University laboratories that study walking and balance need a small biped humanoid robot: large enough to carry its own computer, small enough for one person to lift and catch. We are a young company with ten laboratories waiting. Their first robots must be in use within eight months, and what they learn will change later ones.

Researchers write their own gait software. It assumes that each hip's three axes cross in one point, and each ankle's two. They need to read every limb joint, the trunk's attitude, the load under each corner of the feet and the view ahead. One switch must stop all motion while the computer runs on. The robot works indoors on dry, level floors and hangs in a safety harness with 3 mm wire hooks during trials.

Our maker has a general machine and sheet-metal shop, and suppliers for casting, moulding, printing, finishing, electronics and standard parts.

| Subject | Target or limit |
|---|---|
| Volume | 40 a year |
| Cost to build | 15,000 dollars at most |
| Standing height | about 500 mm, 550 at most |
| Width, arms down; depth | 350; 200 mm at most |
| Mass with battery | 8 kg at most |
| Driven axes, with neck and hands | 25 |
| Limb joint speed, lightly loaded | 300 degrees/s |
| Joint angle reading, limbs and waist | 0.1 degree |
| Load in each hand, arm stretched out | 0.1 kg |
| Stand on either foot | 30 s |
| Crouch, feet flat | knees bent 110 degrees |
| Bow at the waist | 80 degrees |
| Supply | 24 V DC, 150 W, 5.5 x 2.5 mm plug |
| Running untethered | 15 minutes |
| Radio | CompactFlash type II card, 43 x 5 mm |

The designer's answer:

**Standing on one foot sets the torques**

I budget 7.0 kg: 1.25 kg for each leg and 4.5 kg for trunk, arms and head. Thigh and shank are 100 mm each, and the hips are 78 mm apart. On one foot, the standing hip holds the trunk at 39 mm and the other leg at 78 mm: 9.81 x (4.5 x 0.039 + 1.25 x 0.078) = 2.7 N m in roll. With a lean and loaded hands I estimate 3.1.

A one-legged crouch to 90 degrees asks 6.4 kg x 9.81 x 71 mm = 4.5 N m of the knee. A straight leg held forward asks about 1.0 kg x 9.81 x 130 mm = 1.3 N m of hip pitch. A full bow asks about 3 N m of the waist. An arm held out with its load needs 9.81 x (0.4 x 0.11 + 0.1 x 0.215) = 0.6 N m.

**One drive for twenty-one joints**

Drives sized joint by joint would save some mass, but they would split 840 drives a year into small batches with separate spares. The cost aim decides for one module, 35 mm in diameter and 41 mm long behind its output flange. It holds a frameless brushless motor, a bought 171:1 planetary set and a round driver board.

Inside, only the winding differs between joints, apart from the elbow's output shaft. Hip roll, knee and waist have the strong one: 27 mN m x 171 at about 65% efficiency gives 3 N m continuous, and 4.5 N m peak. The other joints have 1.5 and 3 N m. The gear set is rated for 3 and 4.5 N m. A magnet on the rotor's end faces an angle sensor on the board, so one degree at the rotor is 0.006 at the joint.

Neck and hands need little torque and no feedback, so four bought micro servos do.

**Three hip axes through one point**

The roll module lies on the roll axis, in a milled cross block whose trunnions form the pitch axis. The pitch drive therefore can't stand on its own axis inside the leg. Put outboard, its 41 mm would bring the thigh's outside to at least 103 mm from the robot's middle, and the hanging forearm begins at 78.

So the pitch module sits halfway down the thigh, set forward, and a 1:1 toothed belt turns the joint. The shank drives the ankle in the same way. The belt is a 198-3GT, 6 mm wide, on 30-tooth pulleys. At 3 N m it pulls 3 / 0.0143 = 210 N, more than so narrow a belt should carry for long. Belt and pulleys must be widened to the maker's rating before release; a full bow alone pulls 147 N. A toothed roller inside the belt takes up slack without bending it backward.

**Forks, side plates and the bow**

Hip roll, knee, ankle roll, waist and shoulder roll turn in forks, held by the output bearing and by an idler bearing 42 mm away. A cross moment of 4.5 N m then puts 107 N on each; the output bearing alone, 7 mm wide, would see several times that.

Thigh plates are 2.66 mm 6061, laser-cut and then bored, drilled and tapped. Shank frames are milled, because they step outward to pass the thigh at the knee. Their edges meet the thigh's at -2 and 131 degrees and so form the knee's stops.

The waist axis lies 34 mm in front of the hips and 55 above them. About an axis behind the hips, the chest would come down into the thighs.

**Narrow arms, simple hands**

The shoulder roll module lies behind the shoulder's centre and the twist module stands on it, so these axes cross too. Across the elbow, a module in its fork would be 55 mm wide and pass the backpack with 4 mm to spare. It lies along the upper arm instead and turns the elbow through bought mitre gears, in an arm 46.8 mm wide over its elbow hubs. A printed shroud holds their grease.

One servo closes each hand. Its 12-tooth pinion turns the thumb's 20-tooth wheel, which turns the fingers. At the servo's rating the grip is 0.25 N m / (28 + 26 mm) = 4.6 N, against 1 N of load.

**Feet that weigh**

Each sole plate floats on four force-sensitive resistors. Steel sleeves hold it sideways with 0.1 mm of lift, so the weight can only pass through the sensors. At its 3 N m peak the ankle can shift the robot's weight 44 mm from its axis, as far as the heel and most of the way to the toe.

**Nothing that waits for a tool**

A mould at, say, 5,000 dollars would add 125 dollars to each robot of the first year, for one cover, and would freeze its shape. Chest, backpack, leg fronts and forearms are therefore laser-cut and bent 5052 sheet. Rounded leg covers, head shells and hands are printed from nylon powder. Most bearing seats and forks are turned or milled from 6061. Output flanges, cross blocks and joint pulleys are 7075, since pressed hexagons carry their torque.

**One harness a limb, and a stop without brakes**

Central drivers would send every motor's phases and sensor wires across the hip. With a driver in each module, a leg needs one five-core harness below its yaw drive, 4.2 mm thick: motor supply, logic supply and an RS-485 pair. Behind the knee its loop is 120 mm long where 94 is needed, between clips set 24 mm apart across the leg, so that it folds wide.

The stop switch cuts the motor rail, servos included; the computer stays on the logic rail. There are no brakes, so a stopped robot sinks. That is why the backpack has pairs of 5 mm slots round its corners, in which the harness hooks close on a bar.

To slow the sinking, each driver is to short its motor's windings when the motor rail drops; this isn't in the model yet. At full speed a plain short would draw about 21 V / 3.9 ohm = 5.4 A in the strong winding. The driver must therefore pulse it and hold the current to 0.8 A, or 0.5 A in the lighter winding. Between pulses this current charges the cut motor rail, so a load there must keep the servos from waking. Gear friction brakes too, and at 65% efficiency these currents keep the joint within its peak of 4.5 or 3 N m.

**Building and opening it**

Rotors are built first, then modules, each tested alone. The pelvis takes the waist and hip yaw drives, then the legs. The torso, head, arms and backpack follow. Each module's plug snaps in from outside. The backpack's lid comes off by four side screws, once the radio card is pulled out, and the battery charges in place. Idler bearings are bonded on their stubs, so changing a forked drive means breaking that bond.

**Check against the brief**

- Size: met. Height is 501 mm of 550 allowed; width is about 290 of 350 and depth about 174 of 200 over the cable loops.
- Mass: met, 7.0 kg by budget against 8.
- Axes: met, 25. Hip and ankle axes cross as asked.
- Speed: met. 11,000 rpm / 171 is 386 degrees/s, limited to 335, against 300. At rated torque the lighter winding falls to about 287.
- Angle reading: missed, though the resolution is fine enough; gear backlash and belt stretch are to be tested. Joint counters must be preset on a jig at each start. The reading itself will miss: at a belt pulley's 14.3 mm radius, 0.1 degree is 0.025 mm, and at the planet gears in every module it is shorter still, less than the usual play. Each of the 21 joints needs an absolute angle sensor on its output side, which also ends the presetting; its place and cost must be worked out.
- Hand load: met, 0.6 N m against 1.5 at the shoulder.
- One foot for 30 s: to be tested. Hip roll needs about 3.1 N m against 3 continuous, and the driver backs off when the winding is hot; 7 W for 30 s should warm the 31 g stator by under 20 K. The hip yaw's single output bearing takes the whole tilting moment, and its load and tilt must be worked out before release.
- Crouch: met, 122 degrees against 110 with feet flat, where the ankle's 61 degrees end it. On both feet the knee needs about 2.5 N m of its 3 continuous.
- Bow: met, 90 degrees against 80, but only for short holds: each hip pitch drive then carries about 2.1 N m against 1.5 continuous. The weight lies 4.2 N m / 69 N = 61 mm ahead of the hips, past the toes' 54, so the legs must lean back.
- Sensing: met, with a gyro and accelerometer on the power board, four sensors in each sole and two cameras. The sole's resistors creep under a steady load; the error left after calibration must be measured.
- Stop: missed. It cuts all 25 drives and the computer runs on, but without brakes the limbs sink until floor or harness holds them. The drivers, still on the logic rail, are to brake their motors through the windings; on paper a knee under 2.5 N m then folds at about 28 degrees/s. That slows the sinking but doesn't end it.
- Harness hooks: they fit, 3 mm wire in 5 mm slots; the load of a caught fall on the 1.5 mm sheet is to be worked out, then tested.
- Supply plug and radio card: met. 150 W draws 6.3 A through a 10 A jack, and the 43 x 5 mm card has a 44 x 6 slot.
- Untethered: to be tested. 24 V x 1.95 Ah at 150 W is 19 minutes on paper.
- Cost: not costed. The common module, bent sheet, printing and bought gears serve it, but quotes, joint sensors included, must be set against the 15,000 dollars before release.
- Forty a year, ten within eight months: to be shown. None of the shop's own pieces waits for a mould or die, but the module plugs are bought moulded on their leads, and their delivery must be confirmed.

One more limit: with a hip bent past about 40 degrees, its roll ends early, where thigh meets yoke.

The model that follows has neither the joint sensors nor the drivers' braking yet, and no robot should go to a laboratory without the sensors, or before that braking is proved. Is a slow sink into the harness stop enough for you, or should we add brakes, at a cost in length and mass?

design.py (build123d, millimetres) builds the pieces and their assembly, and ends with product, the parts list, where each made piece names the folder of its shop programs. Its other words: bodies: what moves as one, the first standing still; joins: how the copies of a body hold; joints: a tree, each at 0 in the pose drawn; stops: copies that meet at the end of a range; couples: gears, screws, belts and cables; cables: drawn only; order: each copy with the way it comes from, and how far; show: about six seconds of the product at work; yearly: how many are made in a year; spec: the ratings, loads, sizes and flows of such a product; drives: what moves each axis; tools: tool points with their payload; balances: it walks, flies, swims or balances. Part 1 of 5:

FILE: design.py
"""Pieces are drawn in the frame of their link: X forward, Y to the robot's left, Z up, the origin on the link's own joint.
Pieces that have a hand are drawn for the left side. The torso's frame has its origin midway between the hips."""

import math
from collections import defaultdict, namedtuple

from build123d import *


# ---------------------------------------------------------------- skeleton
HIP_Y, THIGH, SHANK, ANKLE_H = 39, 100, 100, 37
WAIST_X, WAIST_Z = 34, 55  # the waist axis lies in front of the hips, so that the trunk can bow
SHOULDER_Y, SHOULDER_Z = 99.5, 145
UPPER_ARM, FOREARM = 101, 146
HEAD_AHEAD, HEAD_Z = 8, 226
HEADING = -32
POSE = {
    "waist": 0, "neck pan": 0, "neck tilt": 0,
    "left hip yaw": 68, "left hip roll": -2, "left hip pitch": -63, "left knee": 12, "left ankle pitch": -5, "left ankle roll": 5,
    "right hip yaw": 91, "right hip roll": 7, "right hip pitch": -75, "right knee": 21, "right ankle pitch": -13, "right ankle roll": -20,
    "left shoulder pitch": 31, "left shoulder roll": 14, "left arm twist": -32, "left elbow": 0, "left hand": 0,
    "right shoulder pitch": 29, "right shoulder roll": 56, "right arm twist": -28, "right elbow": 0, "right hand": 0,
}

# ---------------------------------------------------------------- stock and fits
PLATE, EAR_PLATE, SOLE_PLATE, DECK_PLATE = 2.66, 3.04, 2.28, 2.28  # stock gauges
SKIN, BOX_SHEET, PACK_SHEET = 0.76, 1.21, 1.52
BAR = 6.35
WALL = 3  # milled ears and webs
LEAD_IN = 0.3
SLIP, CLOSE = 0.04, 0.02  # play on the diameter, taken on the shaft
TIGHT, END_PLAY = 0.03, 0.1  # of a press fit that carries torque; along a fork, so that its bearings aren't nipped
IN_SEAT, ON_SHAFT = 0.01, 0.005  # how tight a ball bearing sits: M6 in its seat, k5 on its shaft
DOWEL, DOWEL_TIGHT, DOWEL_SLIP = (2, 6), 1.98, 2.02  # ISO 2338, half of it in each piece
DOWEL_SLOT = 0.4
CLIP_W, CLIP_T, CLIP_BORE, CLIP_REACH = 4.5, 0.7, 4.2, 5.3  # a nylon P-clip for the harnesses
PITCH = {2: 0.4, 2.5: 0.45, 3: 0.5}  # ISO metric coarse
CLEARANCE = {2: 2.2, 2.2: 2.4, 2.5: 2.7, 3: 3.2}  # ISO 273, fine
TAPPING_PILOT = 1.7

# ---------------------------------------------------------------- drive module: z is the output axis, z = 0 the mounting face
DRIVE_D, DRIVE_L = 35, 41
RATIO = 171  # three planetary stages: 6, 6.33 and 4.5 to 1
PILOT_D, PILOT_H, MOUNT_PCD = 25, 1.5, 31
FLANGE_D, FLANGE_Z, FLANGE_BACK = 22, 4, 0.5
BOSS_D, BOSS_H, RING_PCD = 8, 2, 18
OUTPUT_BEARING = (12, 21, 7)  # 3801, double-row angular contact
ROTOR_BEARING = (3, 7, 3)  # 683
IDLER_BEARING = (10, 15, 4)  # F6700
ELBOW_BEARING = (4, 11, 4)  # F694
ROLLER_BEARING = (3, 10, 4)  # 623
IDLER_RIM, ELBOW_RIM = (16.5, 0.8), (12.5, 1)
OUTPUT_SEAT, IDLER_SEAT, ELBOW_SEAT = (size[1] - IN_SEAT for size in (OUTPUT_BEARING, IDLER_BEARING, ELBOW_BEARING))
ROTOR_SEAT = ROTOR_BEARING[1] + IN_SEAT  # G6: the rotor goes in with its bearings on, and their outer rings slide
OUTPUT_JOURNAL, ROTOR_JOURNAL, ELBOW_JOURNAL = (size[0] + ON_SHAFT for size in (OUTPUT_BEARING, ROTOR_BEARING, ELBOW_BEARING))
IDLER_JOURNAL = IDLER_BEARING[0] - CLOSE  # the bearing slides on and is bonded where its housing puts it, so that no press goes through its balls
LIP, LIP_D, SHOULDER_D = 1, 18.6, 14.5
BORE_D = 30
GEAR_FRONT = -LIP - OUTPUT_BEARING[2]
CARRIER_STUB_D, CARRIER_STUB_L, CARRIER_HEX, CARRIER_TAP = 8, 6, 5, 5.6
KEY_Z, KEY_TOP = -13, 17.2  # the set screw that keys the ring gear, sunk in the case
GEAR_ROOT_D, GEAR_LID = 27, 0.5
STATOR_FRONT, STATOR_L, STATOR_BORE, CORE_L, WINDING_D = -23, 10, 15, 4.6, 27
STATOR_BACK, WINDING_HEAD = STATOR_FRONT - STATOR_L, (STATOR_L - CORE_L) / 2
WINDING_GAP = 0.5  # air all round the windings' heads: the shields stand on the core, by a spacer ring each
SHIELD_FRONT, SHIELD_BACK, STATOR_SPACER_L = STATOR_FRONT + WINDING_GAP, STATOR_BACK - WINDING_GAP, WINDING_HEAD + WINDING_GAP
SHIELD_RIM, SHIELD_WEB, SHIELD_LIP, SHIELD_RECESS, SHIELD_BOSS = 3, 1.2, 0.6, 27.4, 10
SHIELD_SEAT = ROTOR_BEARING[2] - SHIELD_LIP
WAVE_WASHER, WAVES, WAVE_FREE, WAVE_ROOM = (5.7, 6.9, 0.08), 3, 0.7, 0.5  # behind the rear outer ring; it takes up the core's length, +-0.1, and the heat
BOARD_POST_D, BOARD_POST_H, BOARD_POST_Y, SHIELD_CORNER, REAR_RIM = 4.6, 3.3, 11.8, 1.7, 2  # the driver board stands on two posts, 1.3 clear of the shield's rim
TERMINALS, TERMINAL_X, TERMINAL_PLAY = (10.4, 2.4), 10.5, 0.6  # the stator's five pins, at 2 mm pitch
ROTOR_BODY_D, ROTOR_SPAN, MAGNET_D, MAGNET_RECESS = 4.2, 5, 14.4, (11, 0.7)  # the magnet overhangs its hub and the shields' bosses
SUN_D, SUN_FRONT = 5, -18.6
ENCODER_D, ENCODER_GRIP, ENCODER_T = 5, 0.5, 1  # a cup bonded on the shaft's end with a diametral magnet, 2.3 from the board, over its angle sensor
CAP_THREAD, CAP_PITCH, CAP_JOINT, CAP_THREAD_END, RELIEF_W, CASE_RELIEF = 33, 0.5, -30, -35, 0.9, 1.3  # M33 x 0.5
CAP_PILOT, CASE_BACK = 31.8, -38.5
DRIVER_D, DRIVER_T, CAP_ROOM_D, CAP_WALL, PLUG_HOLE = 29.6, 0.8, 29.6, 1.3, 7.6
SPANNER_HOLE, SPANNER_PITCH = 2.2, 22  # for a pin spanner
SOCKET, SOCKET_PIN, SOCKET_PITCH = (6, 4, 2), (0.5, 3), 2  # a 2 x 3 header at 2 mm
SOCKET_PINS = [(i * SOCKET_PITCH, k * SOCKET_PITCH / 2) for i in (-1, 0, 1) for k in (-1, 1) if (i, k) != (0, 1)]  # pin 4 is left out and its hole is blind: the key
PLUG_SQUEEZE, PLUG_HEAD, PLUG_TAIL, PLUG_GAP = 0.2, (9, 4), (4.4, 7), 0.5
PLUG_BEAD, PLUG_SKIRT = (8.6, 0.3), 1.3  # the bead on the skirt snaps 0.5 behind the cap's floor
STUB_COLLAR_D, STUB_COLLAR_L = 11, 3.2
IDLER_Z = -DRIVE_L - STUB_COLLAR_L  # the idler bearing's flanged face
HALF = DRIVE_L / 2
FORK = HALF + FLANGE_Z  # from a joint's middle to the inside of its ears

# ---------------------------------------------------------------- ears, cross block, hip
EAR_R, EAR_H, EAR_BASE, EAR_BASE_H, EAR_SCREW_Y, EAR_SCREW_IN = 13, 28, 8, 6, 8, 5.5
EAR_DOWEL_Y, HEEL_DOWEL = 3, (-33.3, 5.8)
BLOCK_W, BLOCK_R, BLOCK_BACK = 38.6, 11.5, -9
TRUNNION_HEX, TRUNNION_END, PULLEY_WASHER = 8, 29.7, (14, 2)
YOKE_W, YOKE_TOP, YOKE_WEB, YOKE_LEG, YOKE_LEG_Z, YOKE_SCREW_Z, YOKE_SCREW_Y, HIP_EAR_TOP = 28, 39, 3, 7, 22.5, 26, 8, 30
YOKE_CHAMFER = 6.5  # passes the chest in a full bow
PELVIS_Z = YOKE_TOP + FLANGE_Z
PELVIS_LOBE, PELVIS_BACK, PELVIS_FRONT = 18.5, -14, 18
SADDLE = [(-10, PELVIS_Z), (24, PELVIS_Z), (24, 69), (14, 69), (-10, 52)]

# ---------------------------------------------------------------- legs
BELT_LENGTH, BELT_PITCH, BELT_W, BELT_BACK, BELT_TEETH, BELT_LEAN = 198, 3, 6, 1.2, 30, 20  # 198-3GT
BELT_TAKE_UP = 0.4  # what the roller takes up as drawn; its slot gives 0 to 1
BELT_CENTRES = (BELT_LENGTH - BELT_TAKE_UP - BELT_TEETH * BELT_PITCH) / 2
ROLLER_ALONG, ROLLER_PUSH, ROLLER_TRAVEL, ROLLER_Y, POST_D, POST_NECK = 31, 3.2, 5, 26, 8, (4.8, 0.8)
PULLEY_D, PULLEY_RIM_D, PULLEY_RIM, PULLEY_W = 27.9, 30, 0.8, 7.6  # 3GT, 30 teeth
ROLLER_TEETH, ROLLER_D, ROLLER_W, ROLLER_LIP = 18, 16.4, 7, (8.6, 1.2)  # 3GT, which runs on 16 teeth and more; 0.5 wider than the belt on each side
GROOVE_DEPTH, GROOVE_R, GROOVE_FLANK, GROOVE_TIP = 1.2, 0.9, 10, 0.3  # 3GT: 2.4 wide at the mouth, for a tooth 1.14 high, 2.3 wide at its root and R0.85 at its tip
PULLEY_RECESS, PULLEY_WEB, JOINT_RECESS, JOINT_WEB, RIM_CHAMFER = 22.6, 3, 15, 5.4, 0.4
BELT_X, BELT_Z = BELT_CENTRES * math.sin(math.radians(BELT_LEAN)), BELT_CENTRES * math.cos(math.radians(BELT_LEAN))
THIGH_DRIVE, SHANK_DRIVE = (BELT_X, -BELT_Z), (BELT_X, BELT_Z - SHANK)
ROLLER_FREE = (PULLEY_D - ROLLER_D) / 2  # from the line of centres, where the roller just touches
LEG_END_R, KNEE_LOBE, KNEE_COVER_R, KNEE_EAR_R = 18, 18.5, 21, 14
THIGH_CREASE, THIGH_TIP, THIGH_BACK, THIGH_HOLLOW = (40.5, -49), (38.5, -101), (-18, -58), (-13, -69)
SHANK_TOP, SHANK_CREASE, SHANK_CALF, SHANK_HOLLOW = (20.8, -2.5), (36, -20), (37.7, -62), (-13.5, -31)
KNEE_STOPS, KNEE_NOSE, KNEE_PAD, SHANK_FRONT_DROP = (-2, 131), (20.5, 25), (18, 24), 8  # the side frames meet edge to edge, before the covers can
KNEE_STEP_Z, KNEE_STEP_X = -31.5, 26
COVER_Y, COVER_WALL, COVER_EDGE, COVER_GAP, COVER_BOSS_D, COVER_SEAT = 34, 1.2, 4, 0.5, 6.6, 2.3
COVER_SLOT, COVER_SLOT_Y, COVER_SLOT_Z = (6, 3.5), 27.5, 12
FRONT_SCREW_Y = 12
SHANK_CLIP_TILT = 45  # the shank's clip points the foot's lead backward, clear of the rising heel
LEAD_HOLE, SMALL_LEAD_HOLE, GROMMET_WALL, GROMMET_RIM, GROMMET_SQUEEZE = 9, 6, 0.8, (0.9, 0.6), 0.4
THIGH_WAY, SHANK_WAY = (-5, -36), (-4, -38)  # where the leads leave the inner covers
FOOT_HEEL, FOOT_TOE, FOOT_W, FOOT_CORNER, FOOT_T, FOOT_RELIEF = -44, 54, 63, 5, 5, (38, 1.5)
TREAD_T, SENSOR_D = 1, 10
SENSOR_T = ANKLE_H - EAR_H - FOOT_T - SOLE_PLATE - TREAD_T
SLEEVE_D, SLEEVE_HEAD, SLEEVE_PLAY, SOLE_FLOAT = 3.5, (5.6, 1.9), 0.2, 0.1  # the sole floats on its sensors
SENSOR_SPOTS = [(x, y) for x in (FOOT_HEEL + 7, FOOT_TOE - 7) for y in (-24, 24)]
HEEL_FRONT, HEEL_BACK, HEEL_W, HEEL_TOP, HEEL_BOSS_R = -31, -43, 28, 13, 11
HEEL_FLOOR, HEEL_POCKET, HEEL_POCKET_Z = -34.5, (24, 31), -4.5
FOOT_BOARD, FOOT_BOARD_Z, FOOT_SOCKET = (23, 13, 1), -12.7, (6.6, 3.1)  # the socket: across and up from the board's middle

# ---------------------------------------------------------------- torso and backpack
TORSO_Y, TORSO_BACK, TORSO_TOP = 59, -32, 181
DECK_TOP = TORSO_TOP - SKIN
DECK_Z = DECK_TOP - DECK_PLATE
CHEST = [(26, TORSO_TOP), (66, TORSO_TOP), (78, 160), (78, 120), (60, 108), (60, 80), (54, 47)]
CHEST_Y, CHIN_Y, CHEST_SCREW_Y, CHIN_HOLE_Y, CHIN_HOLE_UP = 66, 33, 49, 28, 3.5
ARM_LEAD_AT, NECK_LEAD_X = (30, SHOULDER_Z), 2
WAIST_BAR_W, WAIST_BAR_Z = 38.1, WAIST_Z + EAR_H
WAIST_BAR_FRONT = CHEST[4][0] - SKIN
BOARD_BAR_X, BOARD_BAR_Z = 47, (110, 158)
FRONT_BAR, UPPER_BAR, LOWER_BAR = (58, DECK_Z - BAR / 2), (TORSO_BACK + BAR / 2, DECK_Z - BAR / 2), (TORSO_BACK + BAR / 2, 119)
BAR_WIDE, BAR_NARROW, BAR_CROSS = 45, 25, 35
POWER_BOARD, HUB_BOARD = (100, 58, 1.6), (64, 56, 1.6)
POWER_PLUGS = {  # across and up from the board's middle
    "jack": (-41.5, 6), "battery": (-14.5, 6), "motor switch": (12.2, 6), "hub power": (26.5, 6), "hub signals": (42.5, 6),
    "computer": (-42, 15), "right hand": (-32, 15), "neck pan": (-13, 15), "neck tilt": (13, 15), "left hand": (23, 15), "logic switch": (32, 15), "lamp": (41, 15),
}
PACK_BACK, PACK_Y, PACK_BOTTOM, PACK_TOP, PACK_BAR_Z = -88, 68, 45, 222, (54, 212)
PACK_WALL = TORSO_BACK - PACK_SHEET
PACK_BAR_X = PACK_BACK + BOX_SHEET + BAR / 2
BATTERY, BATTERY_Z, STRAP_W, STRAP_EAR = (44, 120, 52), 91, 30, 13
BATTERY_SOCKET, BATTERY_SOCKET_Y, STRAP_PLAY, BATTERY_PAD, PAD_SQUEEZE = (10, 6, 6), 30, 0.3, (3, 28, 44), 1
BATTERY_BLOCK = (30, 9, 30)  # foam at each end of the battery, squeezed by a quarter
COMPUTER, COMPUTER_AT, COMPUTER_HOLES, SPACER_L = (88, 76, 1.6), (3, 167), (80, 68), 30
CARD, CARD_AT, CARD_OUT = (5, 43), (-70, 19), 22  # CompactFlash type II, 5 x 43
SWITCH_HOLE, PANEL_THREAD, PANEL_HOLE = (12.9, 19.2), 8, 8.3  # 13 x 19 rocker; button, lamp and jack with M8 x 1
VENT, VENTS, VENT_PITCH, TETHER_HOLE, TETHER_AT = (60, 3), 6, 8, (16, 9), (20, 138)
HOOK_SLOT, HOOK_Y, HOOK_Z = (5, 16), 58, (60, 196)
HOOK_X = TORSO_BACK - (PACK_Y - HOOK_Y)  # a second slot round the corner leaves a bar for the hook to close on
PACK_HOLES = [(43, 217), (47, 213), (-45, 217)]
PACK_WAY, PACK_WAY_Z = (44, 20), 146
SWITCH_AT, BUTTON_AT, LAMP_AT, JACK_AT = (-56, -53), (-50, 56), (-66, 56), (-55, 135)
CHARGE_AT = (55, 135)  # the battery is charged in place

# ---------------------------------------------------------------- arms
SHOULDER_HUB_Y = TORSO_Y + FLANGE_Z - SHOULDER_Y
BRACKET_R, BRACKET_HUB_T, BRACKET_ARM_Y, BRACKET_CRANK, BRACKET_END, BRACKET_RING_R = 16, 5, (-29.3, -24.5), (-14, -20), -62, 18.5
ROLL_FLANGE_X = -21
HUB_CLIP_X = 12.5
ROLL_FACE_X = ROLL_FLANGE_X - FLANGE_Z
HOOD_R, HOOD_FRONT, HOOD_FLOOR = 20.6, 27, -EAR_H - WALL
HOOD_BACK = ROLL_FACE_X - HALF - FORK - WALL
HOOD_SLOT = (ROLL_FLANGE_X - 0.4, ROLL_FACE_X - 1.2)
REAR_HOOD_X = (HOOD_BACK + HOOD_SLOT[1]) / 2
RIB_X, RIB_W, RIB_H, RIB_SCREW_Z = (REAR_HOOD_X - 10, REAR_HOOD_X + 10), 5, 4, -26.5
WALL_RIB_X = ROLL_FLANGE_X + WALL - RIB_W / 2
ARM_TOP = -EAR_H - FLANGE_Z
ARM_X, ARM_Y, ARM_POCKET, ARM_POCKET_R, ARM_LID_T = 19.3, 20.3, 17.8, 9, 5.5
ELBOW_FACE_Z, ELBOW_EAR_R, ARM_SCREW_Y, ELBOW_CLIP_Z = -83, 13, 15.5, -80
HUB_D, HUB_T, HUB_PILOT, HUB_PCD, HUB_BOSS = 24, 1.6, 10, 17, (8, 1.5)
ARM_SEAM, ARM_SEAM_Z = 0.4, -82  # the ears are milled with the box, and their seam is a V-groove so deep
SHROUD_R, SHROUD_WALL, SHROUD_GAP, SHROUD_TAB, SHROUD_SCREW = 13, 1.2, 0.3, (22, 1.6), (16.3, 8)
MITRE_TEETH, MITRE_FACE, MITRE_BODY_D, MITRE_HUB_D, MITRE_BORE, MITRE_FLAT, WHEEL_BORE = 20, 4.3, 17.2, 15, 10, 4, 8  # module 1
MITRE_SEAT = UPPER_ARM + ELBOW_FACE_Z - 0.7
FORK_IN, FORK_OUT, FORK_R, FORK_FRONT, FORK_WEB_TOP, FORK_BASE, CHEEK_HOLE = 13.5, 16.6, 9.5, 4, -11, 6, (-2, -23)
FORE_FRONT, FORE_BACK, FORE_Y, FORE_TOP, FORE_END, FORE_WAY_Z, FORE_HOLES_Z = 14, -18, 21, -30, -78, -42, (-52, -74)
PINION_TEETH, HAND_TEETH, GEAR_X, HAND_BACKLASH = 12, 20, (5.8, 11.5), 0.3  # module 1
HAND_SERVO, HAND_SERVO_X, SERVO_LEAD_WAY, KNUCKLE_ANGLE = (-4.5, -72), -15.5, 4.5, -40
THUMB_AT = (HAND_SERVO[0], HAND_SERVO[1] - (PINION_TEETH + HAND_TEETH) / 2)
KNUCKLE_AT = (THUMB_AT[0] + HAND_TEETH * math.cos(math.radians(KNUCKLE_ANGLE)), THUMB_AT[1] + HAND_TEETH * math.sin(math.radians(KNUCKLE_ANGLE)))
HAND_BACK, FINGER_T, FINGER_GAP, KNUCKLE_R, KNUCKLE_LUG = -14, 7, 0.8, 4, (-7.5, 0)
FINGER_CREASES, FINGER_CURL, FINGER_HOLE, FINGER_HOLE_DROP = (18, 32), 20, 2, 9
FINGER_W = (GEAR_X[1] - HAND_BACK - 3 * FINGER_GAP) / 4
FINGER_XS = [HAND_BACK + FINGER_W / 2 + k * (FINGER_W + FINGER_GAP) for k in range(4)]
THUMB_X, THUMB_DISC_R, THUMB_POST, THUMB_WASHER, KNUCKLE_PIN = 16, 8.5, 6, 8.5, (3, 24)  # the disc stays inside the tips of the teeth that mesh with its wheel
THUMB_BEND, THUMB_TIP, THUMB_CROOK = (20, 200), (30, 221), (17, 214)  # radius and angle about the thumb's axis
THUMB_BAR_D, THUMB_BAR_BACK, PAD_T, FINGER_PAD = 5, -11, 1, (5, 11)  # the tip reaches across the fingers; both have silicone pads
GRIP_AT = (-6, -114)

# ---------------------------------------------------------------- servos and head
SERVO_L, SERVO_W, SERVO_H, SERVO_LUG, SERVO_LUG_L, SERVO_DOME, SERVO_TOP, SPLINE_D = 22, 11, 17.5, (12, 14), 4.6, 21, 25, 4
SPLINE_FLAT = 1.6  # from the axis, toward +x
SERVO_HOLES = (SERVO_W / 2 + SERVO_LUG_L / 2, SERVO_W / 2 - SERVO_L - SERVO_LUG_L / 2)
PAN_SERVO_Z = DECK_Z - SERVO_LUG[1]
NECK_Z, NECK_W, NECK_FOOT, NECK_EYE_R, SPLINE_GRIP = PAN_SERVO_Z + SERVO_DOME + 0.3, 8, 8, 6, 3.7
SKIRT_D, SKIRT_BORE, BUSH_D, BUSH_TOP, BUSH_LUG, BUSH_SCREW_Y = 13, 10.4, 19, 187.2, (7, 3.8), 12.5  # a knock on the head goes into the deck
SKIRT_Z = PAN_SERVO_Z + SERVO_H + 0.3
NECK_NOTCH = (42, 34)
TILT_SERVO_Y = -NECK_W / 2 + SPLINE_GRIP - SERVO_TOP
HEAD_R, HEAD_WALL, HEAD_SEAM, HEAD_LIP = 38, 1.6, -8, 3
WINDOW_R, WINDOW_Z, WINDOW_SILL, NECK_SLOT = 22.5, -2, -17, 11
HEAD_FRAME_X, HEAD_SCREW, HEAD_FRAME_Y, HEAD_POST = (9, 15), (12, 9), 30.5, (-19, 25)
CAMERA, CAMERA_Y, CAMERA_Z = (13, 11, 7), 7, -4

X, Y, Z = Vector(1, 0, 0), Vector(0, 1, 0), Vector(0, 0, 1)
CUT = Mode.SUBTRACT
UP, DOWN = (Align.CENTER, Align.CENTER, Align.MIN), (Align.CENTER, Align.CENTER, Align.MAX)


# ================================================================ sketching aids
def front(x):
    """The plane at x for a sketch in (y, z); it extrudes toward +X."""
    return Plane((x, 0, 0), x_dir=Y, z_dir=X)


def side(y):
    """The plane at y for a sketch in (x, z); it extrudes toward -Y."""
    return Plane((0, y, 0), x_dir=X, z_dir=-Y)


def top(z):
    return Plane.XY.offset(z)


def seat(at, way, across=None):
    """A place whose z axis points along way."""
    across = across or (Y if abs(Vector(way).X) > 0.999 else Y.cross(way) if abs(Vector(way).Y) < 0.999 else X)
    return Plane(at, x_dir=across, z_dir=way).location


def polar(r, degrees, centre=(0, 0)):
    return centre[0] + r * math.cos(math.radians(degrees)), centre[1] + r * math.sin(math.radians(degrees))


def left_of(way):
    return Vector(-way.Y, way.X)


Lobe = namedtuple("Lobe", "x y r")  # an arc about (x, y) in an outline; a negative r is hollow


def tangent(a, b):
    """The ends of the straight edge from a to b, each a corner or a lobe of an anticlockwise outline."""
    (p, ra), (q, rb) = ((Vector(v[0], v[1]), v.r if isinstance(v, Lobe) else 0) for v in (a, b))
    way = (q - p).normalized().rotate(Axis.Z, -math.degrees(math.asin((rb - ra) / (q - p).length)))
    return p - left_of(way) * ra, q - left_of(way) * rb


def outline(*items):
    """A face through corners (x, y), rounded corners (x, y, radius) and lobes, anticlockwise."""
    runs = [tangent(a, b) for a, b in zip(items, items[1:] + items[:1])]
    turns = []
    for item, (p, a), (b, q) in zip(items, runs[-1:] + runs, runs):
        into, away = (a - p).normalized(), (q - b).normalized()
        if not isinstance(item, Lobe) and len(item) > 2:
            back = item[2] * math.tan(math.radians(into.get_angle(away)) / 2)
            a, b = a - into * back, b + away * back
        turns.append((a, into, b))
    edges = []
    for (a, into, b), following in zip(turns, turns[1:] + turns[:1]):
        if (b - a).length > 1e-6:
            edges.append(Edge.make_tangent_arc(a, into, b))
        if (following[0] - b).length > 1e-6:
            edges.append(Edge.make_line(b, following[0]))
    face = Face(Wire(edges))
    return face if face.normal_at().Z > 0 else -face


def bent(points, t, radius=None):
    """The section of a sheet that lies left of the line through points; radius is the inside radius of its bends."""
    radius = radius or t
    p = [Vector(*v) for v in points]
    ways = [(b - a).normalized() for a, b in zip(p, p[1:])]
    near, far = [points[0]], [tuple(p[0] + left_of(ways[0]) * t)[:2]]
    for corner, into, away in zip(p[1:], ways, ways[1:]):
        hollow = into.cross(away).Z < 0
        mitre = corner + (left_of(into) + left_of(away)) * (t / (1 + into.dot(away)))
        near.append((corner.X, corner.Y, radius if hollow else radius + t))
        far.append((mitre.X, mitre.Y, radius + t if hollow else radius))
    return outline(*near, points[-1], tuple(p[-1] + left_of(ways[-1]) * t)[:2], *far[::-1])


def half_section(profile):
    """The sketch of a turned piece, from its (diameter, z) corners."""
    with BuildSketch(Plane.XZ) as section:
        Polygon(*[(d / 2, z) for d, z in profile], align=None)
    return section.sketch


def turned(profile):
    with BuildPart() as part:
        revolve(half_section(profile), Axis.Z)
    return part.part


def mirrored(piece):
    with BuildPart() as part:
        mirror(piece, about=Plane.XZ)
    return part.part


def bore(place, d, depth, lead_in=LEAD_IN):
    """A hole down from place, with a lead-in at its mouth."""
    with Locations(place):
        Cylinder(d / 2, depth, align=DOWN, mode=CUT)
        if lead_in:
            Cone(d / 2, d / 2 + lead_in, lead_in, align=DOWN, mode=CUT)


def flank(teeth, radius, backlash):
    """Half the angle that an involute tooth of module 1 and 20 degrees takes at a radius."""
    involute = lambda a: math.tan(a) - a
    base = teeth / 2 * math.cos(math.radians(20))
    return (math.pi / 2 - backlash / 2) / teeth + involute(math.radians(20)) - involute(math.acos(min(1, base / radius)))


def spur(teeth, numbers, first, centre):
    """The corners of the teeth with these numbers; tooth 0 points at the angle first."""
    radii = [teeth / 2 + h for h in (-1.25, -0.4, 0, 0.45, 0.9)]
    steps = [(r, -1) for r in radii] + [(r, 1) for r in radii[::-1]]
    return [polar(r, first + k * 360 / teeth + hand * math.degrees(flank(teeth, r, HAND_BACKLASH)), centre) for k in numbers for r, hand in steps]


# ================================================================ screw patterns
KINDS = {"Cap": "ISO4762", "Countersunk": "ISO10642", "Pan": "ISO7045", "Tapping": "TAPPING", "Set": "ISO4026"}


class Screws(namedtuple("Screws", "kind d length seats")):
    """Like screws. Each seat lies where the head bears (on top of a countersunk one), z pointing away from the work."""

    @property
    def size(self):
        return f"{'' if self.kind == 'Tapping' else 'M'}{self.d:g}x{self.length:g}"

    @property
    def name(self):
        return f"{self.kind} screw {self.size}"

    def at(self, *places):
        return self._replace(seats=[place * s for place in places for s in self.seats])

    def handed(self, hand):
        flip = lambda v: Vector(v.X, hand * v.Y, v.Z)
        return self._replace(seats=[seat(flip(s.position), flip(Plane(s).z_dir)) for s in self.seats])


def pass_holes(*patterns):
    for screws in patterns:
        with Locations(*screws.seats):
            Cylinder(CLEARANCE[screws.d] / 2, screws.length, align=DOWN, mode=CUT)
            if screws.kind == "Countersunk":
                Cone(screws.d / 2, 1.125 * screws.d, 0.625 * screws.d, align=DOWN, mode=CUT)


def tapped_holes(*patterns):
    for screws in patterns:
        with Locations(*screws.seats):
            if screws.kind == "Tapping":
                Cylinder(TAPPING_PILOT / 2, screws.length + 1, align=DOWN, mode=CUT)
            else:
                pitch = PITCH[screws.d]
                Cylinder(screws.d / 2, screws.length + 2 * pitch, align=DOWN, mode=CUT)
                Cylinder((screws.d - pitch) / 2, screws.length + 4 * pitch, align=DOWN, mode=CUT)


def dowel_seats(places):
    """The tight, blind holes; each place lies in the joint's face, z pointing out of the piece."""
    for place in places:
        bore(place, DOWEL_TIGHT, DOWEL[1] / 2 + 1, 0)


def dowel_holes(places, wall):
    """The sliding holes, through the piece on the other side of the joint."""
    for place in places:
        bore(place * Rot(180, 0, 0), DOWEL_SLIP, wall, 0)


def dowel_hole_and_slot(pair, wall):
    """The first dowel places the piece. The second only clocks it, in a slot that points at the first."""
    first, second = pair
    dowel_holes([first], wall)
    with BuildSketch(seat(second.position, Plane(second).z_dir, first.position - second.position)) as slot:
        SlotCenterToCenter(DOWEL_SLOT, DOWEL_SLIP)
    extrude(slot.sketch, amount=wall, mode=CUT)


def mount_screws(wall=PLATE):
    """Through a wall into a module's face, in the module's frame."""
    return Screws("Countersunk", 2, 6, [Pos(*polar(MOUNT_PCD / 2, a), wall) for a in range(45, 360, 90)])


def ring_screws(count=4, wall=WALL, kind="Cap"):
    """Through a wall into a module's output flange, in the module's frame."""
    return Screws(kind, 2, round(wall + 3), [Pos(*polar(RING_PCD / 2, 45 + k * 360 / count), FLANGE_Z + wall) for k in range(count)])


def centre_screw(top_z):
    """Draws the output shaft and the planet carrier together on the output bearing."""
    return Screws("Countersunk", 3, round(top_z), [Pos(0, 0, top_z)])


def roller_place(joint_at, drive_at, y, push=ROLLER_PUSH, hand=1):
    """Inside the belt's rear run; its x axis points at the belt."""
    line = (Vector(*drive_at) - Vector(*joint_at)).normalized()
    back = left_of(line) * math.copysign(1, line.Y)
    at = Vector(*joint_at) + line * ROLLER_ALONG + back * (ROLLER_FREE + push)
    return seat((at.X, hand * y, at.Y), Y * hand, Vector(back.X, 0, back.Y))


def roller_slot(joint_at, drive_at):
    with BuildSketch(roller_place(joint_at, drive_at, FRAME_Y, ROLLER_TRAVEL / 2)) as slot:
        SlotCenterToCenter(ROLLER_TRAVEL, CLEARANCE[3])
    return slot.sketch


def module_seat(place, wall=PLATE):
    """The pilot bore and the screw holes of a wall that carries a module."""
    bore(place * Rot(180, 0, 0), PILOT_D, wall)
    pass_holes(mount_screws(wall).at(place))


def flange_seat(place, screws, wall=WALL):
    """The pilot bore and the screw holes of a wall that a module turns."""
    bore(place * Pos(0, 0, FLANGE_Z) * Rot(180, 0, 0), BOSS_D, wall)
    pass_holes(screws.at(place))


def behind_facet(a, b, distance):
    """The place of a square bar behind the facet from a to b, its z axis pointing out through the facet."""
    a, b = Vector(a[0], 0, a[1]), Vector(b[0], 0, b[1])
    way = (b - a).normalized()
    return seat(a + way * distance - way.cross(Y) * (BAR / 2), way.cross(Y), way)


def along(a, b, distance):
    a, b = Vector(a[0], a[1]), Vector(b[0], b[1])
    return tuple(a + (b - a).normalized() * distance)[:2]


def ends(places, y, kind="Countersunk", d=2, length=6):
    """Screws through a left-hand side plate into the ends of cross bars."""
    return Screws(kind, d, length, [seat((p.position.X, y, p.position.Z), Y) for p in places])


def across(spot, y, hand=1):
    """The place of a module that lies across the robot at spot (x, z), its face at y."""
    return seat((spot[0], hand * y, spot[1]), Y * hand)


# where the modules lie in their links
ROLL_DRIVE = seat((HALF, 0, 0), X)
YAW_DRIVE = seat((0, 0, PELVIS_Z), -Z, X)
WAIST_DRIVE = across((WAIST_X, WAIST_Z), HALF)
SHOULDER_ROLL_DRIVE = seat((ROLL_FACE_X, 0, 0), X)
TWIST_DRIVE = seat((0, 0, -EAR_H), -Z, X)
ELBOW_DRIVE = seat((0, 0, ELBOW_FACE_Z), -Z, X)
KNEE, ANKLE = (0, -THIGH), (0, -SHANK)
KEY_SCREW = Screws("Set", 3, 3, [seat((KEY_TOP, 0, KEY_Z), X)])
REAR_SHIELD_AT = Pos(0, 0, SHIELD_BACK) * Rot(180, 0, 0)
DRIVER_AT = REAR_SHIELD_AT * Pos(0, 0, BOARD_POST_H)
DRIVER_SCREWS = Screws("Pan", 2, 4, [Pos(0, y, DRIVER_T) for y in (-BOARD_POST_Y, BOARD_POST_Y)])
CLIP_SCREW = Screws("Pan", 2, 5, [Pos(0, 0, 2 * CLIP_T)])

# ears stand on z = -EAR_H, outside x = FORK
EAR_SPOTS = [(FORK + WALL - EAR_SCREW_IN, y) for y in (-EAR_SCREW_Y, EAR_SCREW_Y)]
EAR_DOWELS = [seat((FORK + WALL - EAR_SCREW_IN, y, -EAR_H), -Z) for y in (-EAR_DOWEL_Y, EAR_DOWEL_Y)]


def ear_screws(floor, length):
    return Screws("Countersunk", 2.5, length, [seat((x, y, -EAR_H - floor), -Z) for x, y in EAR_SPOTS])


WAIST_EARS = [Pos(WAIST_X, 0, WAIST_Z) * Rot(0, 0, turn) * Rot(180, 0, 0) for turn in (90, -90)]
WAIST_DOWELS = [[ear * place for place in EAR_DOWELS] for ear in WAIST_EARS]
SHOULDER_EAR = Pos(ROLL_FACE_X - HALF, 0, 0) * Rot(0, 0, 180)
TOE_SCREWS, WAIST_EAR_SCREWS, SHOULDER_EAR_SCREWS = ear_screws(FOOT_T, 10), ear_screws(BAR, 12), ear_screws(WALL, 8)

HIP_EAR_SCREWS = Screws("Cap", 2.5, 8, [seat((FORK + EAR_PLATE, k * YOKE_SCREW_Y, YOKE_SCREW_Z), X) for k in (-1, 0, 1)])
HIP_EAR_DOWELS = [seat((FORK, k * YOKE_SCREW_Y / 2, YOKE_SCREW_Z), X) for k in (-1, 1)]
SADDLE_SCREWS = Screws("Countersunk", 2.5, 8, [seat((x, y, PELVIS_Z - PLATE), -Z) for x in (-3, 10) for y in (-13, 13)])

FRAME_Y = HALF + PLATE
THIGH_START = tuple(tangent(THIGH_CREASE, Lobe(0, 0, LEG_END_R))[1])[:2]
SHANK_END = tuple(tangent(Lobe(0, -SHANK, LEG_END_R), SHANK_CALF)[0])[:2]
THIGH_LIP = (29, -102.5)
THIGH_FRONT = [along(THIGH_CREASE, THIGH_START, 23), THIGH_CREASE, THIGH_TIP, THIGH_LIP]
SHANK_FRONT = [along(SHANK_TOP, SHANK_CREASE, SHANK_FRONT_DROP), SHANK_CREASE, SHANK_CALF, along(SHANK_CALF, SHANK_END, 20)]
THIGH_BARS = [behind_facet(THIGH_CREASE, THIGH_TIP, 22), behind_facet(THIGH_CREASE, THIGH_TIP, 44), seat((-11, 0, -50), -X, Z)]
SHANK_BARS = [behind_facet(SHANK_CREASE, SHANK_CALF, 7), behind_facet(SHANK_CALF, SHANK_END, 10), seat((-8, 0, -47), -X, Z) * Rot(0, SHANK_CLIP_TILT, 0)]
FRONT_SCREWS = Screws("Pan", 2, 4, [Pos(0, y, BAR / 2 + SKIN) for y in (-FRONT_SCREW_Y, FRONT_SCREW_Y)])
THIGH_COVER_SCREWS = Screws("Cap", 2, 5, [seat((x, FRAME_Y + COVER_SEAT, z), Y) for x, z in ((16, -24), (28, -81))])
SHANK_COVER_SCREWS = Screws("Cap", 2, 5, [seat((16, FRAME_Y + COVER_SEAT, -76), Y), seat((21, FORK + WALL + COVER_SEAT, -24), Y)])
ROLLER_SCREW = Screws("Pan", 3, 14, [Pos(0, 0, ROLLER_BEARING[2])])
PULLEY_SCREW = Screws("Countersunk", 3, 10, [Pos(0, 0, JOINT_WEB + PULLEY_WASHER[1])])

FOOT_TOP = -EAR_H
HEEL_SCREWS = Screws("Countersunk", 2.5, 10, [seat(((HEEL_FRONT + HEEL_BACK) / 2, y, FOOT_TOP - FOOT_T), -Z) for y in (-9, 9)])
HEEL_DOWELS = [seat((HEEL_DOWEL[0], k * HEEL_DOWEL[1], FOOT_TOP), -Z) for k in (-1, 1)]
SOLE_SCREWS = Screws("Countersunk", 2, 8, [Pos(x, y, FOOT_TOP) for x in (FOOT_HEEL + 16, FOOT_TOE - 16) for y in (-24, 24)])
HEEL_LID_SCREWS = Screws("Pan", 2, 4, [seat((HEEL_BACK - SKIN, y, -24), -X) for y in (-4.5, 4.5)])
FOOT_BOARD_AT = seat((HEEL_FLOOR, 0, FOOT_BOARD_Z), -X, -Y)
FOOT_BOARD_SCREW = Screws("Cap", 2, 4, [Pos(-8, 0, FOOT_BOARD[2])])

TORSO_BARS = [seat((x, 0, z), way, Y.cross(way)) for (x, z), way in ((FRONT_BAR, Z), (UPPER_BAR, Z), (LOWER_BAR, Z), *(((BOARD_BAR_X, z), X) for z in BOARD_BAR_Z))]
SIDE_SCREWS = ends([*TORSO_BARS, *(Pos(WAIST_BAR_FRONT - x, 0, WAIST_BAR_Z + BAR / 2) for x in (12, 30))], TORSO_Y + PLATE, d=2.5, length=8)
DECK_SCREWS = Screws("Pan", 2.5, 6, [Pos(UPPER_BAR[0], y, DECK_TOP) for y in (-BAR_WIDE, BAR_WIDE)])
COLLAR_SCREWS = Screws("Pan", 2.5, 6, [Pos(FRONT_BAR[0], y, TORSO_TOP) for y in (-BAR_NARROW, BAR_NARROW)])
BELLY_SCREWS = Screws("Pan", 2.5, 6, [seat((CHEST[4][0], y, WAIST_BAR_Z + BAR / 2), X) for y in (-CHEST_SCREW_Y, CHEST_SCREW_Y)])
BOARD_Z = sum(BOARD_BAR_Z) / 2
POWER_BOARD_AT = seat((BOARD_BAR_X + BAR / 2, 0, BOARD_Z), X)
HUB_BOARD_AT = seat((BOARD_BAR_X - BAR / 2, 0, BOARD_Z), -X)
POWER_SCREWS = Screws("Pan", 2.5, 6, [Pos(u, z - BOARD_Z, POWER_BOARD[2]) for u in (-BAR_WIDE, BAR_WIDE) for z in BOARD_BAR_Z])
HUB_SCREWS = Screws("Pan", 2.5, 6, [Pos(u, z - BOARD_Z, HUB_BOARD[2]) for u in (-BAR_NARROW, BAR_NARROW) for z in BOARD_BAR_Z])
PACK_SCREWS = Screws("Pan", 2.5, 6, [seat((PACK_WALL, y, bar[1]), -X) for y in (-BAR_CROSS, BAR_CROSS) for bar in (UPPER_BAR, LOWER_BAR)])
PACK_BARS = [seat((PACK_BAR_X, 0, z), -X, Z) for z in PACK_BAR_Z]
PACK_BAR_SCREWS = ends(PACK_BARS, PACK_Y, "Pan", 2, 6)
PACK_LID_SCREWS = Screws("Pan", 2.5, 6, [Pos(0, y, BAR / 2 + BOX_SHEET) for y in (-BAR_WIDE, BAR_WIDE)])
STRAP_SCREWS = Screws("Pan", 2.5, 5, [seat((PACK_WALL - BOX_SHEET, 0, BATTERY_Z + k * (BATTERY[2] / 2 + STRAP_EAR - 4)), -X) for k in (-1, 1)])
COMPUTER_SPOTS = [(COMPUTER_AT[0] + i * COMPUTER_HOLES[0] / 2, COMPUTER_AT[1] + k * COMPUTER_HOLES[1] / 2) for i in (-1, 1) for k in (-1, 1)]
SPACER_SCREWS = Screws("Pan", 2.5, 6, [seat((TORSO_BACK, y, z), X) for y, z in COMPUTER_SPOTS])
COMPUTER_X = PACK_WALL - SPACER_L
COMPUTER_SCREWS = Screws("Pan", 2.5, 6, [seat((COMPUTER_X - COMPUTER[2], y, z), -X) for y, z in COMPUTER_SPOTS])

FACE_SCREWS = Screws("Pan", 2, 4, [seat((HOOD_FRONT + BOX_SHEET, y, z), X) for y in (-15, 15) for z in (9, -26)])
HOOD_SCREWS = Screws("Pan", 2, 4, [seat((x, HOOD_R + SKIN, z), Y) for x, z in ((HOOD_FRONT - 2, -16), (WALL_RIB_X, RIB_SCREW_Z))])
REAR_HOOD_SCREWS = Screws("Pan", 2, 4, [seat((x, HOOD_R + SKIN, RIB_SCREW_Z), Y) for x in RIB_X])
LID_SCREWS = Screws("Countersunk", 2, 6, [seat((x, hand * ARM_Y, ARM_TOP - 3), Y * hand) for x in (-7, 7) for hand in (1, -1)])
ARM_COVER_SCREWS = Screws("Pan", 2, 4, [seat((ARM_X + SKIN, y, z), X) for y in (-ARM_SCREW_Y, ARM_SCREW_Y) for z in (-42, -72)])
ARM_BOTTOM = ELBOW_FACE_Z - PLATE
SHROUD_SCREWS = Screws("Pan", 2, 4, [seat((SHROUD_SCREW[0], k * SHROUD_SCREW[1], ARM_BOTTOM - SHROUD_TAB[1]), -Z) for k in (-1, 1)])
ELBOW_HUBS = [across((0, -UPPER_ARM), ARM_Y, hand) for hand in (1, -1)]
HUB_RING = Screws("Countersunk", 2, 4, [Pos(*polar(HUB_PCD / 2, a), HUB_T) for a in range(0, 360, 60)])
FORE_UPPER, FORE_LOWER = FORE_TOP - FORK_BASE / 2, FORE_END + 4.5
FORE_SIDE = [Screws(kind, d, length, [seat((-10, hand * FORE_Y, z), Y * hand) for hand in (1, -1)]) for kind, d, length, z in (("Pan", 2, 5, FORE_UPPER), ("Tapping", 2.2, 6.5, FORE_LOWER))]
FORE_LID = [Screws(kind, d, length, [seat((FORE_BACK, y, z), -X) for y in (-wide, wide)]) for kind, d, length, z, wide in (("Pan", 2, 5, FORE_UPPER, 9), ("Tapping", 2.2, 6.5, FORE_LOWER + 5, 15))]

PAN_SERVO_AT = Pos(WAIST_X, 0, PAN_SERVO_Z)
TILT_SERVO_AT = seat((0, TILT_SERVO_Y, 0), Y, -Z)
LUG_SCREWS = Screws("Tapping", 2.2, 6.5, [Pos(x, 0, SERVO_LUG[1]) for x in SERVO_HOLES])
PAN_LUG_SCREWS = Screws("Pan", 2, 4, [seat((x, 0, SERVO_LUG[0]), -Z) for x in SERVO_HOLES])
BUSH_SCREWS = Screws("Pan", 2, 6, [Pos(0, y, DECK_TOP + BUSH_LUG[1]) for y in (-BUSH_SCREW_Y, BUSH_SCREW_Y)])
PAN_SCREW = Screws("Cap", 2, 8, [Pos(0, 0, NECK_Z + NECK_FOOT)])
TILT_SCREW = Screws("Cap", 2, 8, [seat((HEAD_AHEAD, NECK_W / 2, HEAD_Z), Y)])
PINION_SCREW = Screws("Countersunk", 2, 6, [seat((GEAR_X[1], *HAND_SERVO), X)])
THUMB_SCREW = Screws("Tapping", 2.2, 6.5, [seat((THUMB_X - 1.5, *THUMB_AT), X)])
FACE_SHELL_SCREWS = Screws("Tapping", 2.2, 6.5, [seat((HEAD_SCREW[0], hand * (HEAD_FRAME_Y + 1.5), HEAD_SCREW[1]), Y * hand) for hand in (1, -1)])
BACK_SHELL_SCREW = Screws("Tapping", 2.2, 6.5, [seat((HEAD_POST[0] - 2, 0, HEAD_POST[1]), -X)])
CAMERA_SCREWS = Screws("Tapping", 2.2, 6.5, [seat((HEAD_FRAME_X[1] + 1, hand * (CAMERA_Y + CAMERA[0] / 2 + 3), CAMERA_Z), X) for hand in (1, -1)])


HUB_CLIP = seat((HUB_CLIP_X, SHOULDER_HUB_Y + BRACKET_HUB_T, 0), Y)


def leg_clip(bars, hand):
    """On the rear bar, reaching outward: from the inner hole in the thigh, from the outer in the shank. So the harness folds across the leg's width"""
    face, hole = Plane(bars[2]).z_dir, -FRONT_SCREW_Y if bars is THIGH_BARS else FRONT_SCREW_Y
    return seat(bars[2].position + face * (BAR / 2) + Y * (hand * hole), face, Y * hand)


def elbow_clip(hand):
    return seat((-ARM_X, hand * ARM_SCREW_Y, ELBOW_CLIP_Z), -X, Y * -hand)


def hand_servo(hand):
    return seat((HAND_SERVO_X, hand * HAND_SERVO[0], HAND_SERVO[1]), X, -Z)


# ================================================================ drive module (21 off)
C = LEAD_IN
CASE_PROFILE = [
    (FLANGE_D + 1, PILOT_H), (PILOT_D - SLIP - 2 * C, PILOT_H), (PILOT_D - SLIP, PILOT_H - C), (PILOT_D - SLIP, 0), (DRIVE_D - 2 * C, 0), (DRIVE_D, -C),
    (DRIVE_D, CAP_JOINT), (CAP_THREAD - 0.8, CAP_JOINT), (CAP_THREAD - 0.8, CAP_JOINT - CASE_RELIEF), (CAP_THREAD, CAP_JOINT - CASE_RELIEF),
    (CAP_THREAD, CAP_THREAD_END + 0.4), (CAP_PILOT - SLIP, CAP_THREAD_END - 0.2), (CAP_PILOT - SLIP, CASE_BACK + C), (CAP_PILOT - SLIP - 2 * C, CASE_BACK),
    (BORE_D + 2 * C, CASE_BACK), (BORE_D, CASE_BACK + C), (BORE_D, GEAR_FRONT),
    (OUTPUT_SEAT + 2 * C, GEAR_FRONT), (OUTPUT_SEAT, GEAR_FRONT + C), (OUTPUT_SEAT, -LIP), (LIP_D, -LIP), (LIP_D, 0), (FLANGE_D + 1, 0),
]
BOARD_BACK = SHIELD_BACK - BOARD_POST_H - DRIVER_T
CAP_BACK = END_PLAY - DRIVE_L
CAP_FLOOR = CAP_BACK + CAP_WALL

CAP_CUP = [  # its mouth seats on the case's shoulder and its bore on the case's pilot; it touches nothing inside
    (PLUG_HOLE, CAP_FLOOR), (CAP_ROOM_D, CAP_FLOOR), (CAP_ROOM_D, CASE_BACK - 0.3), (CAP_PILOT, CASE_BACK - 0.3), (CAP_PILOT, CAP_THREAD_END - RELIEF_W),
    (CAP_THREAD + 0.2, CAP_THREAD_END - RELIEF_W), (CAP_THREAD + 0.2, CAP_THREAD_END), (CAP_THREAD, CAP_THREAD_END), (CAP_THREAD, CAP_JOINT),
    (DRIVE_D, CAP_JOINT), (DRIVE_D, CAP_BACK + 2), (DRIVE_D - 4, CAP_BACK),
]
PLAIN_CAP_PROFILE = [*CAP_CUP, (PLUG_HOLE + 2 * C, CAP_BACK), (PLUG_HOLE, CAP_BACK + C)]
STUB_END = IDLER_Z - IDLER_BEARING[2]
IDLER_CAP_PROFILE = [
    *CAP_CUP, (STUB_COLLAR_D - SLIP, CAP_BACK), (STUB_COLLAR_D - SLIP, IDLER_Z + END_PLAY), (IDLER_JOURNAL, IDLER_Z + END_PLAY),
    (IDLER_JOURNAL, STUB_END + C), (IDLER_JOURNAL - 2 * C, STUB_END), (PLUG_HOLE + 2 * C, STUB_END), (PLUG_HOLE, STUB_END + C),
]
PLUG_FOOT = BOARD_BACK - SOCKET[2]
PLUG_NECKS = {"Short plug": CAP_BACK - PLUG_GAP, "Long plug": STUB_END - PLUG_GAP, "Heel plug": HEEL_FLOOR - HALF - PLUG_GAP}  # where each one's head begins
JOURNAL_END, STUB_FLOOR = GEAR_FRONT + 0.1, GEAR_FRONT + CARRIER_STUB_L + 0.2
JOURNAL = [
    (SHOULDER_D, -LIP), (OUTPUT_JOURNAL, -LIP), (OUTPUT_JOURNAL, JOURNAL_END + C), (OUTPUT_JOURNAL - 2 * C, JOURNAL_END),
    (CARRIER_STUB_D + 2 * C, JOURNAL_END), (CARRIER_STUB_D, JOURNAL_END + C), (CARRIER_STUB_D, STUB_FLOOR), (CARRIER_HEX, STUB_FLOOR),
]
BOSS_TOP = FLANGE_Z + BOSS_H
SINK_D = 6.75  # ISO 10642 M3
SINK_DEPTH = (SINK_D - CARRIER_HEX) / 2
FLANGE_PROFILE = [
    (CARRIER_HEX, BOSS_TOP - SINK_DEPTH), (SINK_D, BOSS_TOP), (BOSS_D - SLIP - 2 * C, BOSS_TOP), (BOSS_D - SLIP, BOSS_TOP - C), (BOSS_D - SLIP, FLANGE_Z),
    (FLANGE_D - 2 * C, FLANGE_Z), (FLANGE_D, FLANGE_Z - C), (FLANGE_D, FLANGE_BACK), (SHOULDER_D, FLANGE_BACK), *JOURNAL,
]
PINION_SEAT = UPPER_ARM + ELBOW_FACE_Z - MITRE_SEAT
ELBOW_SHAFT_TOP = PINION_SEAT + 9
ELBOW_SHAFT_PROFILE = [
    (CARRIER_HEX, ELBOW_SHAFT_TOP - SINK_DEPTH), (SINK_D, ELBOW_SHAFT_TOP), (MITRE_BORE + TIGHT - 2 * C, ELBOW_SHAFT_TOP), (MITRE_BORE + TIGHT, ELBOW_SHAFT_TOP - C),
    (MITRE_BORE + TIGHT, PINION_SEAT), (SHOULDER_D, PINION_SEAT), *JOURNAL,
]


ROTOR_FRONT = SHIELD_FRONT - SHIELD_SEAT
ROTOR_BACK = ROTOR_FRONT - ROTOR_SPAN
REAR_SEAT = ROTOR_BACK - SHIELD_BACK
REAR_LIP = ROTOR_BEARING[2] + WAVE_ROOM - REAR_SEAT


def shield_hub(seat_l, lip):
    return [(5.8, SHIELD_WEB), (5.8, lip), (ROTOR_SEAT, lip), (ROTOR_SEAT, C - seat_l), (ROTOR_SEAT + 2 * C, -seat_l), (SHIELD_BOSS, -seat_l), (SHIELD_BOSS, 0), (BORE_D - SLIP, 0)]


SHIELD_PROFILE = [*shield_hub(SHIELD_SEAT, SHIELD_LIP), (BORE_D - SLIP, SHIELD_RIM - C), (BORE_D - SLIP - 2 * C, SHIELD_RIM), (SHIELD_RECESS, SHIELD_RIM), (SHIELD_RECESS, SHIELD_WEB)]
REAR_SHIELD_PROFILE = [*shield_hub(REAR_SEAT, REAR_LIP), (BORE_D - SLIP, BOARD_POST_H), (5.8, BOARD_POST_H)]  # as turned, before its pocket is milled
STATOR_SPACER_BORE = WINDING_D + 2 * WINDING_GAP
STATOR_SPACER_PROFILE = [(STATOR_SPACER_BORE, 0), (BORE_D - SLIP, 0), (BORE_D - SLIP, STATOR_SPACER_L - C), (BORE_D - SLIP - 2 * C, STATOR_SPACER_L), (STATOR_SPACER_BORE, STATOR_SPACER_L)]
ROTOR_END = ROTOR_BACK - ROTOR_BEARING[2] - END_PLAY - ENCODER_GRIP
ROTOR_SHAFT_PROFILE = [
    (0, SUN_FRONT), (ROTOR_JOURNAL - 2 * C, SUN_FRONT), (ROTOR_JOURNAL, SUN_FRONT - C), (ROTOR_JOURNAL, ROTOR_FRONT), (ROTOR_BODY_D, ROTOR_FRONT),
    (ROTOR_BODY_D, ROTOR_BACK), (ROTOR_JOURNAL, ROTOR_BACK), (ROTOR_JOURNAL, ROTOR_END + C), (ROTOR_JOURNAL - 2 * C, ROTOR_END), (0, ROTOR_END),
]
GEAR_BACK = SHIELD_FRONT + SHIELD_RIM
GEAR_END = SHIELD_FRONT + SHIELD_WEB + 0.2


def make_drive_case():
    with BuildPart() as case:
        revolve(half_section(CASE_PROFILE), Axis.Z)
        tapped_holes(mount_screws(), KEY_SCREW.at(Pos(DRIVE_D / 2 - KEY_TOP, 0, 0)))
    return case.part


def cap(profile):
    with BuildPart() as cup:
        revolve(half_section(profile), Axis.Z)
        for hand in (1, -1):
            bore(seat((hand * SPANNER_PITCH / 2, 0, CAP_BACK), -Z), SPANNER_HOLE, CAP_WALL, 0)
    return cup.part


def make_plain_cap():
    return cap(PLAIN_CAP_PROFILE)


def make_idler_cap():
    """Its hollow stub carries the idler bearing, and the module's plug goes in through it."""
    return cap(IDLER_CAP_PROFILE)


def make_output_flange():
    with BuildPart() as flange:
        revolve(half_section(FLANGE_PROFILE), Axis.Z)
        with BuildSketch(top(STUB_FLOOR)):
            RegularPolygon(CARRIER_HEX / 2, 6, major_radius=False)
        extrude(amount=BOSS_TOP - STUB_FLOOR, mode=CUT)
        tapped_holes(ring_screws(8))
    return flange.part


def make_elbow_shaft():
    with BuildPart() as shaft:
        revolve(half_section(ELBOW_SHAFT_PROFILE), Axis.Z)
        with BuildSketch(top(STUB_FLOOR)):
            RegularPolygon(CARRIER_HEX / 2, 6, major_radius=False)
        extrude(amount=ELBOW_SHAFT_TOP - STUB_FLOOR, mode=CUT)
        with Locations((0, MITRE_FLAT + 1, PINION_SEAT)):
            Box(MITRE_BORE, 2, ELBOW_SHAFT_TOP, align=UP, mode=CUT)
    return shaft.part


def make_motor_shield():
    """Carries the front rotor bearing; z = 0 lies against the stator's spacer."""
    return turned(SHIELD_PROFILE)


def make_stator_spacer():
    """Stands between the stator's core and a shield, round the windings' heads."""
    return turned(STATOR_SPACER_PROFILE)


def make_wave_washer():
    """At its free height; z = 0 lies on the rear shield's lip."""
    (inside, outside, t), steps = WAVE_WASHER, 8
    with BuildPart() as wave:
        for k in range(steps + 1):
            with BuildSketch(Plane.XZ.rotated((0, 0, k * 360 / WAVES / steps))):
                with Locations((inside / 2, (WAVE_FREE - t) * math.sin(math.pi * k / steps) ** 2)):
                    Rectangle((outside - inside) / 2, t, align=Align.MIN)
        loft(ruled=True)
    with BuildPart() as washer:
        with PolarLocations(0, WAVES):
            add(wave.part)
    return washer.part


def make_rear_shield():
    """Carries the rear rotor bearing, and the driver board on two posts; the stator's pins pass through its slot."""
    with BuildSketch() as posts:
        with GridLocations(1, 2 * (BOARD_POST_Y + BOARD_POST_D), 1, 2):
            SlotCenterToCenter(2 * BOARD_POST_D, BOARD_POST_D, rotation=90)
    with BuildPart() as shield:
        revolve(half_section(REAR_SHIELD_PROFILE), Axis.Z)
        with BuildSketch(top(SHIELD_WEB)):
            Circle(SHIELD_RECESS / 2)
            add(posts.sketch, mode=CUT)
            offset(amount=-SHIELD_CORNER)
            offset(amount=SHIELD_CORNER)
        extrude(amount=BOARD_POST_H, mode=CUT)
        with BuildSketch(top(REAR_RIM)):
            Circle(BORE_D / 2)
            add(posts.sketch, mode=CUT)
        extrude(amount=BOARD_POST_H, mode=CUT)
        with BuildSketch():
            with Locations((TERMINAL_X, 0)):
                SlotOverall(*(v + 2 * TERMINAL_PLAY for v in TERMINALS), rotation=90)
        extrude(amount=SHIELD_WEB, mode=CUT)
        tapped_holes(DRIVER_SCREWS._replace(length=DRIVER_T + BOARD_POST_H).at(Pos(0, 0, BOARD_POST_H)))
    return shield.part


def make_rotor_shaft():
    return turned(ROTOR_SHAFT_PROFILE)


def make_driver_board():
    with BuildPart() as board:
        Cylinder(DRIVER_D / 2, DRIVER_T, align=UP)
        pass_holes(DRIVER_SCREWS)
    return board.part


def socket_pins(play=0):
    with BuildSketch() as section:
        with Locations(*SOCKET_PINS):
            Rectangle(SOCKET_PIN[0] + play, SOCKET_PIN[0] + play)
    return section.sketch


def make_module_socket():
    with BuildPart() as socket:
        Box(*SOCKET, align=UP)
        extrude(top(SOCKET[2]) * socket_pins(), amount=SOCKET_PIN[1])
    return socket.part
